We sell parts to hobby pilots who build and repair their own small FPV quadcopters. We need a bare 3 inch FPV drone frame, sold as a kit; the buyer adds motors, electronics, camera and battery.

1. Volume is 3,000 frames a year. It is a cheap product, and cost matters much.
2. It carries four motors at 135 mm between diagonal rotor axes, with 76.2 mm propellers that touch nothing.
3. Each motor has four M2 holes on a 12 mm circle and a shaft clip that needs a 5 mm relief. It pulls up to 3 N and reaches 34,400 rpm unloaded.
4. The frame survives a landing of 20 N on one motor position.
5. It takes a board stack with M2 holes on a 20 x 20 mm square, 15 mm high from the underside of the lowest board.
6. It takes a camera 19 mm wide and high and up to 10 mm deep, with a lens barrel of up to 14 mm and M2 side screws. The camera tilts up at least 25 degrees.
7. It carries an 80 g battery under a 15 mm strap, and bears 8 N from it in a hard landing.
8. It holds an SMA bulkhead antenna socket, and lets the battery lead out at the rear.
9. The bare frame weighs no more than 45 g.
10. Without propellers it fits a case pocket of 140 x 120 x 40 mm.
11. After a crash that damages one motor position, the owner repairs it in the field with hex keys, and the boards stay in place.
12. It is used outdoors and lands on concrete and wet grass.

We are a small workshop with lathes, mills, a router, printers and a bench for assembly. Local firms do laser cutting, bending, moulding, casting and surface finishing, and we buy fasteners from catalogues.

## Design

**What the brief loads and crowds**

The hard landing governs: 20 N at one rotor, against 3 N of thrust. The battery adds 8 N. Space is tightest at the nose, where a 19 mm camera sits between two 76.2 mm propellers.

**Rotor layout and body**

1. **A slightly wide X, with arms at 39° from the cross axis.** A square X of 135 mm puts each rotor 47.7 mm from the centre line. The camera plates' outer faces are at 11 mm, which leaves 36.7 mm sideways for a 38.1 mm propeller radius, so the blades hit them. At 39° the rotors stand 103 mm apart across and 87 mm along. The camera plates clear the blades by 2.4 mm, and front and rear propellers clear each other by 11 mm.

2. **Separate arms, not one cut-out base.** A one-piece base is simpler, but one broken arm scraps all of it and brings the boards off. Four bolted arms cost eight screws, and confine the damage to one small piece.

3. **Battery on top, boards and camera in a bay below it.** A battery underneath would need legs. This frame stands on the 1.4 mm heads of its arm screws.

4. **A 22 mm bay.** A body 19 mm high and 10 mm deep, tilted 30°, needs 19 cos 30° + 10 sin 30° = 21.5 mm. A 20 mm bay fails. The boards stand on 5 mm spacers, so 17 mm remains for the stack and for the battery strap that crosses above it.

**Sheet for the plates and arms**

5. **Carbon-epoxy laminate throughout.** Phenolic laminate is cheaper, routs cleanly and insulates the boards. But I estimate that a phenolic arm breaks near 30 N, only 1.5 times the hard landing, and rings near 100 Hz, which the motor passes at 6,000 rpm. Carbon-epoxy, at 50 GPa and 600 MPa in bending, is much stiffer and stronger. It costs more, and it conducts.

6. **Arms 3 mm thick with an 8.8 mm shank.** The weakest section is at the arm screw, where a 2.55 mm hole leaves 6.25 mm. The rotor is 45 mm further out, so the landing gives 20 × 45 / (6.25 × 3² / 6) = 96 MPa. A 2 mm arm would see 216 MPa, and have only (2/3)³ = 0.3 times the stiffness.

7. **Main and top plates 2 mm, clamp and camera plates 1.5 mm.** With the battery load midway along the 57.9 mm between middle and rear standoffs, the top plate carries a moment of 8 × 57.9 / 4 = 116 N mm. Its narrowest section there keeps about 11.7 mm of width, so the stress is about 15 MPa.

**Holding an arm, and letting it go**

8. **Each arm lies between main plate and clamp plate, on two screws.** An M2.5 screw passes through the arm into a press nut in the main plate. The nut sits on the far side, so tightening pulls it deeper into its seat. An M2 stack screw, 8.4 mm further in, is the second locating point, and its nut is the metal spacer that carries the boards.

9. **The arm's root is a fork round the stack screw.** With a closed hole that screw would have to come out, and the boards would lose a support. With a fork the owner removes the arm screw, slackens the stack screw half a turn and slides the arm outward.

10. **Close holes locate; the clamp plate only clamps.** The arm has 0.05 mm of play on both screws, and the main plate has as much on the stack screws. Over the 8.4 mm between screws this lets an arm turn about 0.075 / 8.4 = 0.5° each way, or 0.4 mm at the rotor. Flats on neighbouring roots butt with a 0.05 mm gap and back the screws against a sideways knock.

11. **One arm shape serves all four corners.** Two of them lie turned over.

**Camera between the propellers**

12. **Two upright plates 19 mm apart, tabbed into main and top plates.** They need no screws of their own. Their shoulders are 22.08 mm apart against 22 mm standoffs, so the top screws pinch them. With each height held to 0.03 mm, at least 0.02 mm of pinch remains.

13. **A pivot slot with 1 mm of travel up and down.** A body that reaches 7 mm behind its screws swings a corner at √(9.5² + 7²) = 11.8 mm, but mid-bay is only 11 mm above the main plate. The owner sets such a camera higher. Arc slots above and below take a second screw.

14. **Front standoffs 4 mm in diameter and 18.2 mm apart.** They leave 14.2 mm for the 14 mm lens barrel. A notch in the top plate gives the tilted lens room to rise.

**Battery, antenna and wires**

15. The strap runs through two 16 x 2 mm slots in the top plate. A 6.5 mm opening near the tail takes the SMA socket, with four small slots for cable ties round it. The battery lead leaves through the tail fork. Motor wires run along the tops of the arms to the stack.

**Making 3,000 kits**

- Plates and arms: drilled and routed from carbon-epoxy sheet, with the dust drawn off at the router. Blanking would need five dies. Routing needs none, and asks for inside corners no sharper than 0.6 mm.
- Arms: cut with the sheet's fibres along the shank.
- Top plate: middle screw hole countersunk at 90°, 5.7 mm across.
- Camera plates: small reliefs at the tab roots, because a round cutter can't leave a square corner there.
- Standoffs: 6061-T6 bar, turned, drilled, tapped, tumbled and anodised red.
- Bought: four M2.5 press nuts, four M2.5 x 8 button screws, nine M2.5 x 6 cap screws, one M2.5 x 6 countersunk socket screw, six M2 x 9 button screws, two of them spare, and four M2 aluminium spacers, 5 + 6 mm.
- Bought, and loose in the kit: four M2 x 4 button screws for the camera, and five braided polyester sleeves, one for the battery lead and four for the motor wires.

**Assembly**

1. Press the four nuts into the main plate from above.
2. Fix the five standoffs with screws from below.
3. Lay the four arms under the main plate, then the clamp plate.
4. Drive the arm screws, then fit the stack screws and spacers.
5. Tighten crosswise and measure both diagonals.
6. Stand the camera plates in their slots, bulge forward.
7. Fit the top plate and its five screws, the countersunk one in the middle.

All screws take removable thread lock. To reach the boards, the owner removes the five top screws and lifts the top plate.

**Check against the brief**

1. Cost at 3,000 a year: not costed. Sheet, routing time and bought parts must be priced before release.
2. Rotor diagonal: met, 135 mm. Propeller clearance: met on paper. The tightest place is a 1.3 mm high camera screw head in a tilt slot, at 1.1 mm, or 0.8 mm with the arm's play. A 2 mm high cap head would leave only 0.1 mm, and an owner may well fit one, so M2 button heads for the camera come with the kit.
3. Motor pattern and relief: met, four 2.1 mm holes on a 12 mm circle round a 5 mm hole. Thrust gives 3/20 of the landing stress, 14 MPa. Running to 34,400 rpm: to be tested. I estimate that an arm rings near 250 Hz, which the motor passes at 15,000 rpm.
4. Landing of 20 N: to be tested, for the arm, its clamped joint and the plates. The arm sees a nominal 96 MPa, and carbon-epoxy bears 600 / 96 = 6 times that. Stress peaks at the edge of the screw hole, and this peak is still to be worked out. A much harder crash still breaks the arm.
5. Board stack: met, 20 x 20 mm. The round-ended slots pass a 15 mm strap up to 1.7 mm thick, which leaves 15.3 mm of height. Under 8 N the top plate bends by 8 × 57.9³ / (48 × 50,000 × 7.8) = 0.08 mm, so 15.2 mm remains. That is a thin margin, so a thinner strap is better.
6. Camera: width met. The 14 mm lens has 0.2 mm to spare, and the clearance in the front standoffs' screw holes can use all of it, so they are pushed outward while their screws are tightened. Tilt is estimated at 30° with a 14 mm lens, to be tested. The second screw fits only with the pivot at mid-height.
7. Battery: met, about 15 of 600 MPa in the top plate. The main plate's tail sees less, 4 N × 23 mm = 92 N mm. A raised head on the middle top screw would leave only 43 mm free before the antenna opening. A longer battery would lie over that head, which can pierce a lithium cell in a hard landing and start a fire. A pad can slip or be left out, so this screw is countersunk, with its head 0.1 mm below the plate's face. That frees 39 + 25 = 64 mm, from the lens notch to the antenna opening.
8. Antenna and battery lead: met, with 6.5 mm for the socket's 6.35 mm thread and a tail fork 5.8 mm wide. Carbon-epoxy conducts, and a lead that chafes through on it can short the battery, so the kit has sleeves for the lead and the motor wires where they cross its edges.
9. Mass: met, about 40 g of the 45 g allowed.
10. Case pocket: met for the bare frame, 124 x 108 x 34.4 mm over arm tips, nose and screw heads. Above the top plate the pocket leaves 40 - 31.9 = 8.1 mm, so the firm that sells the kit must be asked whether the aircraft goes in with antenna and battery on.
11. Field repair: met on paper, with one frame screw out, one slackened, and the motor's four moved to the new arm. A replacement stack screw longer than 9 mm can jam in the spacer's 3 mm thread before it clamps, and 9 mm is an uncommon length, so two spares come with the kit.
12. Wet use: steel screws are plated or blackened and aluminium is anodised. Rust on the blackened screws, which contact with carbon speeds up, and water uptake at the cut edges are to be tested. So is wear on concrete, because the frame lands on the heads of its arm screws. If the blackened screws rust, they must become stainless; if worn sockets no longer take a key, the frame needs feet.

design.py (build123d, millimetres) builds the pieces and their assembly, and ends with product, the parts list, where each made piece names the folder of its shop programs. Its other words: bodies: what moves as one, the first standing still; joins: how the copies of a body hold; joints: a tree, each at 0 in the pose drawn; after: joints that move first; lifted: off the floor for this move; order: each copy with the way it comes from, and how far; show: about six seconds of the product at work; comes_out: pulls right out; hosted: borne by the machine named in part_of; part_of: the larger machine; carries: the load of its use; yearly: how many are made in a year; spec: the ratings, loads, sizes and flows of such a product; tolerances: datums, sizes and fits that matter, by piece.

FILE: design.py
"""3 inch FPV drone frame, 135 mm wheelbase. The nose points to -y."""
import math

from build123d import *


# ---- Sheet and layers
LAMINATE = "matte 3K twill carbon-epoxy laminate, 0/90 plies, 50 GPa and 600 MPa in bending"
PLATE_T = 2.0  # top and main plates
ARM_T = 3.0
THIN_T = 1.5  # clamp plate and camera plates
BAY = 22.0  # clear height between main plate and top plate
CORNER_R = 0.6  # the sharpest inside corner of a window

# ---- Bought fasteners
FRAME_THREAD, FRAME_PITCH = 2.5, 0.45  # M2.5: standoffs and press nuts
STACK_THREAD, STACK_PITCH = 2.0, 0.4  # M2: board stack and motors
FRAME_HOLE, STACK_HOLE, M2_CLOSE_HOLE = 2.7, 2.2, 2.1
FIT = 0.05  # play of all that locates an arm or a camera plate
FRAME_FIT_HOLE, STACK_FIT_HOLE = FRAME_THREAD + FIT, STACK_THREAD + FIT  # in arms and main plate; the clamp plate only clamps, and has clearance holes
CAP_D, CAP_H, CAP_KEY, CAP_LENGTH = 4.5, 2.5, 2.0, 6.0  # ISO 4762 M2.5 x 6
FLAT_D, FLAT_H, FLAT_KEY, FLAT_LENGTH = 5.0, 1.5, 1.5, 6.0  # M2.5 x 6 countersunk, its length taken over the head
FLAT_DEPTH = FLAT_H + 0.1  # from the top plate's face down to the root of the head, which ends 0.1 below that face
BUTTON_D, BUTTON_H, BUTTON_KEY, BUTTON_LENGTH = 4.7, 1.4, 1.5, 8.0  # ISO 7380 M2.5 x 8
STACK_HEAD_D, STACK_HEAD_H, STACK_KEY, STACK_LENGTH = 3.5, 1.3, 1.3, 9.0  # M2 x 9 button head, which ends short of the floor of the spacer's thread
NUT_D, NUT_H, NUT_MOUTH, NUT_EDGE = 6.3, 1.5, 3.8, 0.15  # M2.5 press nut for laminate
NUT_SEAT, NUT_SHANK_H, KNURL_TEETH, KNURL_GROOVE = 4.2, 1.6, 18, 0.3  # its seat and its knurled shank
KNURL_D = NUT_SEAT + 0.08  # the teeth are 4.28 across and cut their own grooves in the seat
SPACER_AF, SPACER_H, SPACER_STUD, SPACER_DEPTH = 4.0, 5.0, 6.0, 3.0  # M2 spacer, 5 + 6, in metal because it is the nut of an arm's inner screw
LEAD_IN, CAP_EDGE, CAP_UNDER_EDGE = 0.3, 0.4, 0.15
SOCKET_MOUTH = 1.25  # a socket's countersink, as a multiple of its key
ON_FLOOR = (Align.CENTER, Align.CENTER, Align.MIN)

Z_CLAMP = BUTTON_H  # the frame stands on the heads of its arm screws
Z_ARM = Z_CLAMP + THIN_T
Z_MAIN = Z_ARM + ARM_T
Z_BAY = Z_MAIN + PLATE_T
Z_TOP = Z_BAY + BAY

# ---- Arm: its origin is the stack screw, and x runs out through the arm screw to the rotor axis
STACK = 20.0  # the 20 x 20 mm pattern of flight controllers and speed controllers
ARM_ANGLE = 39.0  # from the cross axis: a slightly wide X
ARM_SCREW_AT = 8.4
MOTOR_AT = 53.4  # puts diagonal rotors 135 mm apart
ARM_W = 8.8
MOTOR_CIRCLE, MOTOR_RELIEF = 12.0, 5.0  # the standard 4 x M2 on 12 mm of 1306 motors and their like
MOTOR_HOLES = {"count": 4, "start_angle": 45}
PAD = [(11.0, 0, 15), (10.5, 4.4, 2.5), (3.5, 6.8, 4), (0, 5.6, 6), (-3.8, 6.7, 2.5), (-8.6, ARM_W / 2, 6)]  # x from the rotor axis, y, radius
ROOT_GAP = FIT  # the flats of neighbouring roots butt, and back the two screws against a sideways knock
ROOT_END, ROOT_R = 13.0, 0.5  # the root is a fork round the stack screw, so that an arm is changed with the boards in place: its end, and its lead-in

# ---- Standoffs
STANDOFF_D, STANDOFF_BORE, STANDOFF_THREAD, STANDOFF_EDGE = 4.0, 2.05, 5.5, 0.1  # drilled through
OUTER_STANDOFFS = [(-9.1, -47.9), (9.1, -47.9), (-6.5, 38.2), (6.5, 38.2)]
MIDDLE_STANDOFF = (0, -19.7)  # the battery lies over it, so its top screw is countersunk
STANDOFFS = [*OUTER_STANDOFFS, MIDDLE_STANDOFF]

# ---- Features that top plate and main plate share; corners are (x, y, radius) of the right half
SPARE_HOLES = [(10.2, -20.4), (8.2, 21.2)]  # M2 clearance
CAMERA_W = 19.0  # the standard width of a micro FPV camera; the front standoffs, 14.2 apart, pass the 14 mm barrel of its M12 lens
CAMERA_X = CAMERA_W / 2 + THIN_T / 2  # middle of a camera plate
TAB_Y, TAB_PITCH, SLOT_L, SLOT_W = -34.2, 10.0, 4.7, 1.7  # round-ended slots for the camera plates' tabs
KITE = [(0, -3.4, 1), (3.7, 0, CORNER_R), (0, 7.7, CORNER_R)]

# ---- Top plate
TOP_OUTLINE = [
    (0, -40.6, 3), (3.2, -39.3, 3), (5.4, -39.7, 1.4), (5.6, -45.0, 10), (6.3, -50.4, 2.3), (11.6, -50.4, 2.5),  # notch and front lobe
    (12.6, -22.6, 3), (13.7, -19.8, 3), (12.3, -16.6, 3), (12.2, -10.2, 4), (12.9, -7.6, 4),  # front bump
    (12.9, 7.0, 3), (11.7, 9.6, 4), (10.9, 18.4, 4), (11.7, 21.6, 3.5), (9.6, 25.8, 6),  # strap rail and rear bump
    (8.9, 36.0, 6), (9.3, 39.4, 2.5), (5.9, 42.2, 4), (5.1, 46.8, 8), (3.8, 49.6, 0.5), (2.9, 49.4, 0.5),  # rear lobe and prong
    (2.9, 38.2, 2.8),  # fork
]
TOP_CHEVRON = [(0, -36.9, 0.8), (3.9, -32.5, 1.5), (5.5, -22.7, CORNER_R), (0, -28.4, 0.4)]
X_WINDOW = [(3.5, 1.2, 0.8), (5.0, 2.1, 0.8), (6.3, 10.0, 0.8), (4.8, 10.6, 0.8), (0, 1.6, 0.8)]  # one quarter
X_WINDOW_Y = -0.5
TOP_KITE_Y = 13.7
STRAP_X, STRAP_L, STRAP_W = 10.8, 16.0, 2.0
ANTENNA_Y, ANTENNA_D, ANTENNA_KEY_W, ANTENNA_KEY_TO = 28.8, 6.5, 1.2, 4.8  # SMA bulkhead socket
TIE_SLOTS, TIE_L, TIE_W = [(4.4, 24.2), (2.9, 34.7)], 3.0, 1.6

# ---- Main plate
NOSE = [(0, -55.1, 3), (5.7, -52.1, 1), (7.2, -52.8, 1.5), (11.5, -50.9, 2), (13.4, -18.7, 1.6)]
EAR = [(13.5, 5.7, 5), (23.1, 14.3, 3.6), (17.2, 21.8, 0.9)]  # rear right; the front ones are its mirror image
TAIL = [(12.4, 18.4, 2), (10.1, 26.0, 10), (9.0, 36.0, 6), (9.5, 39.6, 2.5), (6.6, 41.8, 2), (4.3, 41.4, 1), (2.9, 37.5, 2.8)]
MAIN_CHEVRON = [(0, -49.4, 0.8), (4.7, -45.3, 1.5), (5.9, -36.3, CORNER_R), (0, -41.2, 0.4)]
MAIN_KITES_Y = [-33.3, 14.6, 28.5]
VENT_D, VENT_PITCH = 5.0, 10.0  # four holes under the stack

# ---- Clamp plate: one quarter
CLAMP_OUTLINE = [(12.8, 5.6, 5), (21.6, 14.4, 3.6), (17.0, 20.1, 3.6), (7.5, 12.0, 8)]
CLAMP_OPENING = 17.0

# ---- Camera plate: x to the rear from between the tabs, y up from the middle of the bay
CAMERA_PINCH = 0.08  # the shoulders between the tabs spring top plate and main plate apart by this, midway between their standoffs
CAMERA_H = BAY + CAMERA_PINCH
TAB_W = SLOT_L - SLOT_W + math.sqrt(SLOT_W**2 - THIN_T**2) - FIT  # a tab's four corners bear in the slot's round ends, which centre it both ways
TAB_H, TAB_R, RELIEF_D = 1.5, 0.4, 1.4  # height and lead-in of a tab, and the cutter's relief at its root
CAMERA_HALF, CAMERA_EDGE_Y, CAMERA_NECK_Y, CAMERA_R = 6.7, 6.0, 9.0, 2.0  # front and rear edges from the pivot, where they turn toward the tabs, and their corners
# The camera, up to 10 deep without its lens, tilts up 30 degrees with a 14 mm lens and up to 40 with a 12 mm one, until it meets the top plate.
# Its screws are M2 button heads, which clear the front propellers.
PIVOT_X = -2.5  # the lens looks out past the standoffs, and the body swings behind them
PIVOT_RISE = 1.0  # the pivot is a short upright slot: a body that reaches 6 or 7 behind its screws is set higher, to clear the main plate
TILT_R, TILT = 5.0, 45.0  # slots for a second screw above or below the pivot; the plate goes in either way up

# ---- Use
THRUST_N = 3.0  # one 1306 motor with a 3 inch propeller, at full throttle on four cells
ROTOR_RPM = 34400
BATTERY_N = 8.0  # a battery of 80 grams at ten times its weight
LANDING_N = 20.0  # an aircraft of 200 grams that lands on one arm at ten times its weight
STACK_SLACK = 180  # degrees by which the stack screw is slackened to change an arm
TOP_LIFT, ARM_PULL = 10.0, 30.0  # until the top plate, and an arm, are free
TOP_OUT, ARM_OUT, STACK_OUT = TOP_LIFT + CAP_LENGTH + 1, BUTTON_LENGTH + 1, STACK_LENGTH + 1


def rounded(corners):
    """The face inside a ring of corners (x, y, radius)."""
    with BuildSketch() as face:
        with BuildLine():
            FilletPolyline(*[c[:2] for c in corners], radius=[c[2] for c in corners], close=True)
        make_face()
    return face.sketch


def both_sides(half):
    """The corners of a right half, and back along its mirror image."""
    return [*half, *[(-x, y, r) for x, y, r in reversed(half) if x]]


def both_ends(corners):
    """Corners on the side of +y, after their mirror images."""
    return [*[(x, -y, r) for x, y, r in reversed(corners) if y], *corners]


def pairs(points):
    return [(side * x, y) for x, y in points for side in (-1, 1)]


def on_arms(along):
    """The four places that lie this far out from the stack screws."""
    x = STACK / 2 + along * math.cos(math.radians(ARM_ANGLE))
    y = STACK / 2 + along * math.sin(math.radians(ARM_ANGLE))
    return pairs([(x, -y), (x, y)])


STACK_SCREWS, ARM_SCREWS, ROTORS = on_arms(0), on_arms(ARM_SCREW_AT), on_arms(MOTOR_AT)
TAB_SLOTS = pairs([(CAMERA_X, TAB_Y - TAB_PITCH / 2), (CAMERA_X, TAB_Y + TAB_PITCH / 2)])


def shared_openings():
    """Standoff holes, spare holes and the slots for the camera plates."""
    with BuildSketch() as openings:
        with Locations(*STANDOFFS):
            Circle(FRAME_HOLE / 2)
        with Locations(*pairs(SPARE_HOLES)):
            Circle(M2_CLOSE_HOLE / 2)
        with Locations(*TAB_SLOTS):
            SlotOverall(SLOT_L, SLOT_W, rotation=90)
    return openings.sketch


def make_top_plate():
    with BuildPart() as plate:
        extrude(rounded(both_sides(TOP_OUTLINE)), PLATE_T, dir=(0, 0, 1))
        with BuildSketch():
            add(shared_openings())
            add(rounded(both_sides(TOP_CHEVRON)))
            with Locations((0, X_WINDOW_Y)):
                add(rounded(both_sides(both_ends(X_WINDOW))))
            with Locations((0, TOP_KITE_Y)):
                add(rounded(both_sides(KITE)))
            with Locations(*pairs([(STRAP_X, X_WINDOW_Y)])):
                SlotOverall(STRAP_L, STRAP_W, rotation=90)
            with Locations(*pairs(TIE_SLOTS)):
                SlotOverall(TIE_L, TIE_W, rotation=90)
            with Locations((0, ANTENNA_Y)):
                Circle(ANTENNA_D / 2)
            with Locations((0, ANTENNA_Y + ANTENNA_KEY_TO / 2)):
                SlotOverall(ANTENNA_KEY_TO, ANTENNA_KEY_W, rotation=90)
        extrude(amount=PLATE_T, mode=Mode.SUBTRACT)
        with Locations((*MIDDLE_STANDOFF, PLATE_T)):  # no screw head stands up under the battery
            CounterSinkHole(FRAME_THREAD / 2, FRAME_THREAD / 2 + FLAT_DEPTH, counter_sink_angle=90)
    return plate.part


def make_main_plate():
    with BuildPart() as plate:
        extrude(rounded(both_sides([*NOSE, *both_ends(EAR), *TAIL])), PLATE_T, dir=(0, 0, 1))
        with BuildSketch():
            add(shared_openings())
            add(rounded(both_sides(MAIN_CHEVRON)))
            with Locations(*[(0, y) for y in MAIN_KITES_Y]):
                add(rounded(both_sides(KITE)))
        extrude(amount=PLATE_T, mode=Mode.SUBTRACT)
        with Locations(Plane.XY.offset(PLATE_T)):
            with GridLocations(VENT_PITCH, VENT_PITCH, 2, 2):
                Hole(VENT_D / 2)
            with Locations(*STACK_SCREWS):
                Hole(STACK_FIT_HOLE / 2)
            with Locations(*ARM_SCREWS):  # seats of the press nuts
                CounterSinkHole(NUT_SEAT / 2, NUT_SEAT / 2 + LEAD_IN, counter_sink_angle=90)
    return plate.part


def make_clamp_plate():
    with BuildPart() as plate:
        extrude(rounded(both_sides(both_ends(CLAMP_OUTLINE))), THIN_T, dir=(0, 0, 1))
        Hole(CLAMP_OPENING / 2)
        with Locations(*STACK_SCREWS):
            Hole(STACK_HOLE / 2)
        with Locations(*ARM_SCREWS):
            Hole(FRAME_HOLE / 2)
    return plate.part


def arm_root():
    """Corners of the root: two flats, each square to one of the frame's axes, that butt against the neighbouring arms."""
    sin, cos = math.sin(math.radians(ARM_ANGLE)), math.cos(math.radians(ARM_ANGLE))
    reach = (STACK - ROOT_GAP) / 2
    return [
        ((ARM_W / 2 * sin - reach) / cos, ARM_W / 2, 1),
        (-ROOT_END, (reach - ROOT_END * cos) / sin, ROOT_R),
        (-ROOT_END, (ROOT_END * sin - reach) / cos, ROOT_R),
        ((ARM_W / 2 * cos - reach) / sin, -ARM_W / 2, 1),
    ]


def make_arm():
    pad = [(MOTOR_AT + x, y, r) for x, y, r in PAD]
    with BuildPart() as arm:
        extrude(rounded([*arm_root(), *both_ends(pad)]), ARM_T, dir=(0, 0, 1))
        with BuildSketch():
            SlotCenterPoint((-ROOT_END / 2, 0), (0, 0), STACK_FIT_HOLE)
        extrude(amount=ARM_T, mode=Mode.SUBTRACT)
        mouth = arm.edges().filter_by(Axis.Z).filter_by_position(Axis.Y, -STACK_HOLE / 2, STACK_HOLE / 2).sort_by(Axis.X)[:2]
        fillet(mouth, ROOT_R)
        with Locations((ARM_SCREW_AT, 0)):
            Hole(FRAME_FIT_HOLE / 2)
        with Locations((MOTOR_AT, 0)):
            Hole(MOTOR_RELIEF / 2)
            with PolarLocations(MOTOR_CIRCLE / 2, **MOTOR_HOLES):
                Hole(M2_CLOSE_HOLE / 2)
    return arm.part


def make_camera_plate():
    shoulder, tip = CAMERA_H / 2, CAMERA_H / 2 + TAB_H
    inner, outer = (TAB_PITCH - TAB_W) / 2, (TAB_PITCH + TAB_W) / 2
    half = [(PIVOT_X + CAMERA_HALF, CAMERA_EDGE_Y, CAMERA_R), (outer, CAMERA_NECK_Y, CAMERA_R), (outer, tip, TAB_R),
            (-outer, tip, TAB_R), (-outer, CAMERA_NECK_Y, CAMERA_R), (PIVOT_X - CAMERA_HALF, CAMERA_EDGE_Y, CAMERA_R)]
    with BuildPart() as plate:
        extrude(rounded(both_ends(half)), THIN_T, dir=(0, 0, 1))
        with BuildSketch():  # the gaps between the tabs, down to the shoulders
            with GridLocations(0, shoulder + tip, 1, 2):
                Rectangle(2 * inner, TAB_H)
            with GridLocations(2 * inner - RELIEF_D, CAMERA_H, 2, 2):
                Circle(RELIEF_D / 2)
        extrude(amount=THIN_T, mode=Mode.SUBTRACT)
        corners = plate.edges().filter_by(Axis.Z).filter_by_position(Axis.X, -TAB_PITCH / 2, TAB_PITCH / 2).group_by(Axis.Y)
        fillet(corners[0] + corners[-1], TAB_R)
        with BuildSketch():
            with Locations((PIVOT_X, 0)):
                SlotCenterToCenter(2 * PIVOT_RISE, STACK_HOLE, rotation=90)
                with PolarLocations(0, 2, start_angle=90):
                    SlotArc(Edge.make_circle(TILT_R, start_angle=-TILT, end_angle=TILT), STACK_HOLE)
        extrude(amount=THIN_T, mode=Mode.SUBTRACT)
    return plate.part


def make_standoff():
    with BuildPart() as post:
        Cylinder(STANDOFF_D / 2, BAY, align=ON_FLOOR)
        chamfer(post.edges().filter_by(GeomType.CIRCLE), STANDOFF_EDGE)
        Hole(STANDOFF_BORE / 2)
        with Locations(Plane.XY.offset(BAY), Plane.XY.rotated((180, 0, 0))):
            CounterSinkHole(FRAME_THREAD / 2, FRAME_THREAD / 2 + STANDOFF_EDGE, STANDOFF_THREAD, 90)
    return post.part


def socket_screw(head, thread, pitch, length, key):
    """A screw under this head, with its chamfered tip and its countersunk hexagon socket."""
    with BuildPart() as screw:
        add(head)
        height = head.bounding_box().max.Z
        with BuildSketch():
            Circle(thread / 2)
        extrude(amount=-length)
        chamfer(screw.edges().sort_by(Axis.Z)[0], 2 * pitch / 3)
        with BuildSketch(Plane.XY.offset(height)):
            RegularPolygon(key / 2, 6, major_radius=False)
        extrude(amount=-0.6 * height, mode=Mode.SUBTRACT)
        with Locations((0, 0, height)):
            CounterSinkHole(key / 4, SOCKET_MOUTH * key / 2, height / 2, 120)
    return screw.part


def button_head(d, h):
    with BuildPart() as head:
        with BuildSketch(Plane.XZ):
            with BuildLine():
                Polyline((0.2 * d, h), (0, h), (0, 0), (d / 2, 0), (d / 2, 0.15 * h))
                RadiusArc((d / 2, 0.15 * h), (0.2 * d, h), -d / 2)
            make_face()
        revolve(axis=Axis.Z)
    return head.part


def make_cap_screw():
    with BuildPart() as head:
        Cylinder(CAP_D / 2, CAP_H, align=ON_FLOOR)
        fillet(head.edges().sort_by(Axis.Z)[-1], CAP_EDGE)
        chamfer(head.edges().sort_by(Axis.Z)[0], CAP_UNDER_EDGE)
    return socket_screw(head.part, FRAME_THREAD, FRAME_PITCH, CAP_LENGTH, CAP_KEY)


def make_flat_screw():
    with BuildPart() as head:
        Cylinder(FLAT_D / 2, FLAT_H, align=ON_FLOOR)
        chamfer(head.edges().sort_by(Axis.Z)[0], (FLAT_D - FRAME_THREAD) / 2)
    return socket_screw(head.part, FRAME_THREAD, FRAME_PITCH, FLAT_LENGTH - FLAT_H, FLAT_KEY)


def make_arm_screw():
    return socket_screw(button_head(BUTTON_D, BUTTON_H), FRAME_THREAD, FRAME_PITCH, BUTTON_LENGTH, BUTTON_KEY)


def make_stack_screw():
    return socket_screw(button_head(STACK_HEAD_D, STACK_HEAD_H), STACK_THREAD, STACK_PITCH, STACK_LENGTH, STACK_KEY)


def make_press_nut():
    with BuildPart() as nut:
        Cylinder(NUT_D / 2, NUT_H, align=ON_FLOOR)
        chamfer(nut.edges().filter_by(GeomType.CIRCLE), NUT_EDGE)
        with BuildSketch():
            Circle(KNURL_D / 2)
            with PolarLocations(KNURL_D / 2, KNURL_TEETH):
                Rectangle(KNURL_GROOVE, KNURL_GROOVE, rotation=45, mode=Mode.SUBTRACT)
        extrude(amount=-NUT_SHANK_H)
        with Locations((0, 0, NUT_H)):
            CounterSinkHole(FRAME_THREAD / 2, NUT_MOUTH / 2, counter_sink_angle=90)
    return nut.part


def make_stack_spacer():
    with BuildPart() as spacer:
        with BuildSketch():
            RegularPolygon(SPACER_AF / 2, 6, major_radius=False)
        extrude(amount=SPACER_H)
        with BuildSketch(Plane.XY.offset(SPACER_H)):
            Circle(STACK_THREAD / 2)
        extrude(amount=SPACER_STUD)
        chamfer(spacer.edges().sort_by(Axis.Z)[-1], LEAD_IN)
        with Locations(Plane.XY.rotated((180, 0, 0))):
            Hole(STACK_THREAD / 2, SPACER_DEPTH)
    return spacer.part


def arm_place(x, y):
    """An arm on the stack screw at x, y. All four are one piece: two of them lie turned over."""
    heading = math.copysign(ARM_ANGLE if x > 0 else 180 - ARM_ANGLE, y)
    turned = Location((0, 0, ARM_T), (180, 0, 0)) if x * y < 0 else Location()
    return Location((x, y, Z_ARM), (0, 0, heading)) * turned


if __name__ == "__main__":
    arm, camera_plate, standoff = make_arm(), make_camera_plate(), make_standoff()
    cap_screw, flat_screw, arm_screw, stack_screw = make_cap_screw(), make_flat_screw(), make_arm_screw(), make_stack_screw()
    press_nut, stack_spacer = make_press_nut(), make_stack_spacer()
    head_down = (180, 0, 0)
    camera_planes = [Plane((side * CAMERA_X - THIN_T / 2, TAB_Y, Z_BAY + BAY / 2), x_dir=(0, 1, 0), z_dir=(1, 0, 0)) for side in (-1, 1)]
    assembly = Compound(children=[
        Location((0, 0, Z_MAIN)) * make_main_plate(),  # Main plate-1
        Location((0, 0, Z_CLAMP)) * make_clamp_plate(),  # Clamp plate-1
        Location((0, 0, Z_TOP)) * make_top_plate(),  # Top plate-1
        *[arm_place(x, y) * arm for x, y in STACK_SCREWS],  # Arm
        *[Location(plane) * camera_plate for plane in camera_planes],  # Camera plate
        *[Location((x, y, Z_BAY)) * standoff for x, y in STANDOFFS],  # Standoff
        *[Location((x, y, Z_BAY)) * press_nut for x, y in ARM_SCREWS],  # Press nut
        *[Location((x, y, Z_CLAMP), head_down) * arm_screw for x, y in ARM_SCREWS],  # Arm screw, thread lock
        *[Location((x, y, Z_BAY)) * stack_spacer for x, y in STACK_SCREWS],  # Stack spacer
        *[Location((x, y, Z_CLAMP), head_down) * stack_screw for x, y in STACK_SCREWS],  # Stack screw
        *[Location((x, y, Z_MAIN), head_down) * cap_screw for x, y in STANDOFFS],  # Bottom screw, thread lock
        *[Location((x, y, Z_TOP + PLATE_T)) * cap_screw for x, y in OUTER_STANDOFFS],  # Top screw, thread lock
        Location((*MIDDLE_STANDOFF, Z_TOP + PLATE_T - FLAT_DEPTH)) * flat_screw,  # Middle top screw, thread lock-1
    ])


def copies(name, count):
    return [f"{name}-{n + 1}" for n in range(count)]


def thread(male, d, pitch, start, end):
    return {"male": male, "d": d, "pitch": pitch, "from": [0, 0, start], "to": [0, 0, end]}


def turns(travel, pitch):
    return round(360 * travel / pitch)


def screw_joint(name, place, z, way, pitch, travel):
    return {"name": name, "type": "screw", "on": "frame", "moves": name, "at": [*place, z], "axis": way, "pitch": pitch,
            "range": [0, turns(travel, pitch)], "comes_out": True}


TOP_SCREWS = [f"top screw {n + 1}" for n in range(len(STANDOFFS))]
TOP_COPIES = [*copies("Top screw, thread lock", 4), "Middle top screw, thread lock-1"]  # in the order of the standoffs
TOP_UNDONE = dict.fromkeys(TOP_SCREWS, turns(TOP_OUT, FRAME_PITCH))
ARM_UNDONE = {"arm screw": turns(ARM_OUT, FRAME_PITCH), "stack screw": STACK_SLACK}
CARBON = "#4b4b50 plastic"
BRIGHT = "chrome"
UP, DOWN = [0, 0, 1], [0, 0, -1]
HEIGHT_BAND = 0.03  # on standoffs and camera plates, so that some of the pinch is always left
STANDOFF_RIM = (STANDOFF_D + FRAME_THREAD) / 4
ROOT_FLATS = [[(a[0] + b[0]) / 2, (a[1] + b[1]) / 2, ARM_T / 2] for a, b in (arm_root()[:2], arm_root()[2:])]

product = {
    "name": "3 inch FPV drone frame",
    "yearly": 3000,
    "part_of": "3 inch FPV quadcopter",
    "pieces": {  # every screw runs in a metal thread, with a removable thread lock
        "Main plate": {"folder": "main_plate", "material": LAMINATE, "finish": CARBON},
        "Clamp plate": {"folder": "clamp_plate", "material": LAMINATE, "finish": CARBON},
        "Top plate": {"folder": "top_plate", "material": LAMINATE, "finish": CARBON},
        "Arm": {"folder": "arm", "material": LAMINATE, "finish": CARBON},
        "Camera plate": {"folder": "camera_plate", "material": LAMINATE, "finish": CARBON},
        "Standoff": {"folder": "standoff", "material": "aluminium 6061-T6", "finish": "#d81e2a anodise",
                     "threads": [thread(False, FRAME_THREAD, FRAME_PITCH, 0, STANDOFF_THREAD), thread(False, FRAME_THREAD, FRAME_PITCH, BAY, BAY - STANDOFF_THREAD)]},
        "Press nut": {"bought": "broaching press nut M2.5 with knurled shank", "material": "free-cutting steel 11SMnPb30", "finish": BRIGHT,
                      "threads": [thread(False, FRAME_THREAD, FRAME_PITCH, NUT_H, -NUT_SHANK_H)]},
        "Arm screw, thread lock": {"bought": "ISO7380 M2.5x8", "material": "bolt steel 23MnB4", "finish": BRIGHT},
        "Stack spacer": {"bought": "aluminium hexagon spacer M2, 5 + 6, male and female", "material": "aluminium 6061-T6", "finish": "black anodise", "grams": 0.2,
                         "hosted": True,  # only its stud is, which takes the quadcopter's boards and their nut; the stack screw holds the spacer
                         "threads": [thread(False, STACK_THREAD, STACK_PITCH, 0, SPACER_DEPTH), thread(True, STACK_THREAD, STACK_PITCH, SPACER_H, SPACER_H + SPACER_STUD)]},
        "Stack screw": {"bought": "button head socket screw M2 x 9 with thread lock patch", "material": "bolt steel 23MnB4", "finish": "blackened steel", "grams": 0.25,
                        "threads": [thread(True, STACK_THREAD, STACK_PITCH, 0, -STACK_LENGTH)]},
        "Bottom screw, thread lock": {"bought": "ISO4762 M2.5x6", "finish": "blackened steel"},
        "Top screw, thread lock": {"bought": "ISO4762 M2.5x6", "finish": "blackened steel"},
        "Middle top screw, thread lock": {"bought": "countersunk socket screw M2.5 x 6", "material": "bolt steel 23MnB4", "finish": "blackened steel", "grams": 0.3,
                                          "threads": [thread(True, FRAME_THREAD, FRAME_PITCH, 0, FLAT_H - FLAT_LENGTH)]},
    },
    # The kit has no driven axis. What moves is what its owner undoes: the top plate, to reach the boards, and an arm, to change it.
    "bodies": {
        "frame": ["Main plate-1"],
        "top plate": ["Top plate-1"],
        **{name: [copy] for name, copy in zip(TOP_SCREWS, TOP_COPIES)},
        "arm": ["Arm-2"], "arm screw": ["Arm screw, thread lock-2"], "stack screw": ["Stack screw-2"],
    },
    "joints": [
        *[screw_joint(name, place, Z_TOP + PLATE_T, UP, FRAME_PITCH, TOP_OUT) for name, place in zip(TOP_SCREWS, STANDOFFS)],
        {"name": "top plate", "type": "slide", "on": "frame", "moves": "top plate", "at": [0, TAB_Y, Z_TOP], "axis": UP, "range": [0, TOP_LIFT],
         "comes_out": True, "after": TOP_UNDONE},
        {**screw_joint("arm screw", ARM_SCREWS[1], Z_CLAMP, DOWN, FRAME_PITCH, ARM_OUT), "lifted": True},
        {**screw_joint("stack screw", STACK_SCREWS[1], Z_CLAMP, DOWN, STACK_PITCH, STACK_OUT), "lifted": True},
        {"name": "arm", "type": "slide", "on": "frame", "moves": "arm", "at": [*ARM_SCREWS[1], Z_ARM + ARM_T / 2],
         "axis": [math.cos(math.radians(ARM_ANGLE)), -math.sin(math.radians(ARM_ANGLE)), 0], "range": [0, ARM_PULL],
         "comes_out": True, "lifted": True, "after": ARM_UNDONE},
    ],
    "show": [
        {"move": {**TOP_UNDONE, **ARM_UNDONE}, "seconds": 1.5},
        {"move": {"top plate": TOP_LIFT, "arm": ARM_PULL}, "seconds": 1.5},
        {"move": {"top plate": 0, "arm": 0}, "seconds": 1.5},
        {"move": dict.fromkeys([*TOP_UNDONE, *ARM_UNDONE], 0), "seconds": 1.5},
    ],
    "joins": [[nut, "Main plate-1", "press"] for nut in copies("Press nut", 4)],
    "order": [
        {"put": ["Main plate-1"]},
        {"put": copies("Press nut", 4), "from": UP, "travel": 10},
        {"put": copies("Standoff", 5), "from": UP, "travel": 10},
        {"put": copies("Bottom screw, thread lock", 5), "from": DOWN, "travel": 15},
        *[{"put": [arm], "from": DOWN, "travel": 15} for arm in copies("Arm", 4)],
        {"put": ["Clamp plate-1"], "from": DOWN, "travel": 15},
        {"put": copies("Arm screw, thread lock", 4), "from": DOWN, "travel": 15},
        {"put": copies("Stack screw", 4), "from": DOWN, "travel": 15},
        {"put": copies("Stack spacer", 4), "from": UP, "travel": 30},
        {"put": copies("Camera plate", 2), "from": UP, "travel": 30},
        {"put": ["Top plate-1"], "from": UP, "travel": 15},
        {"put": TOP_COPIES, "from": UP, "travel": 15},
    ],
    "carries": [{"on": ["Top plate-1"], "newtons": BATTERY_N}],
    "tolerances": {
        "Standoff": {"datums": [[STANDOFF_RIM, 0, 0]], "features": [{"at": [STANDOFF_RIM, 0, BAY], "place": HEIGHT_BAND}]},
        "Camera plate": {"datums": [[0, -CAMERA_H / 2, THIN_T / 2]], "features": [{"at": [0, CAMERA_H / 2, THIN_T / 2], "place": HEIGHT_BAND}]},
        "Arm": {"datums": [[MOTOR_AT / 2, 0, 0], [ARM_SCREW_AT, FRAME_FIT_HOLE / 2, ARM_T / 2], [-ROOT_END / 2, STACK_FIT_HOLE / 2, ARM_T / 2]],
                "features": [{"at": flat, "place": ROOT_GAP / 2} for flat in ROOT_FLATS]},
        "Main plate": {"features": [{"at": [x, y, PLATE_T / 2], "position": FIT} for x, y in [*ARM_SCREWS, *STACK_SCREWS]]},
    },
    "spec": {
        "grams": 40,
        "mates": [["Main plate-1", f"holes {STACK:g}"], *[[arm, f"PCD {MOTOR_CIRCLE:g}"] for arm in copies("Arm", 4)]],
        "rpm": ROTOR_RPM,
        "loads": [*[{"on": arm, "newtons": THRUST_N, "way": UP, "at": [x, y, Z_MAIN]} for arm, (x, y) in zip(copies("Arm", 4), ROTORS)],
                  {"on": "Arm-1", "newtons": LANDING_N, "way": UP, "at": [*ROTORS[0], Z_ARM]}],
    },
}
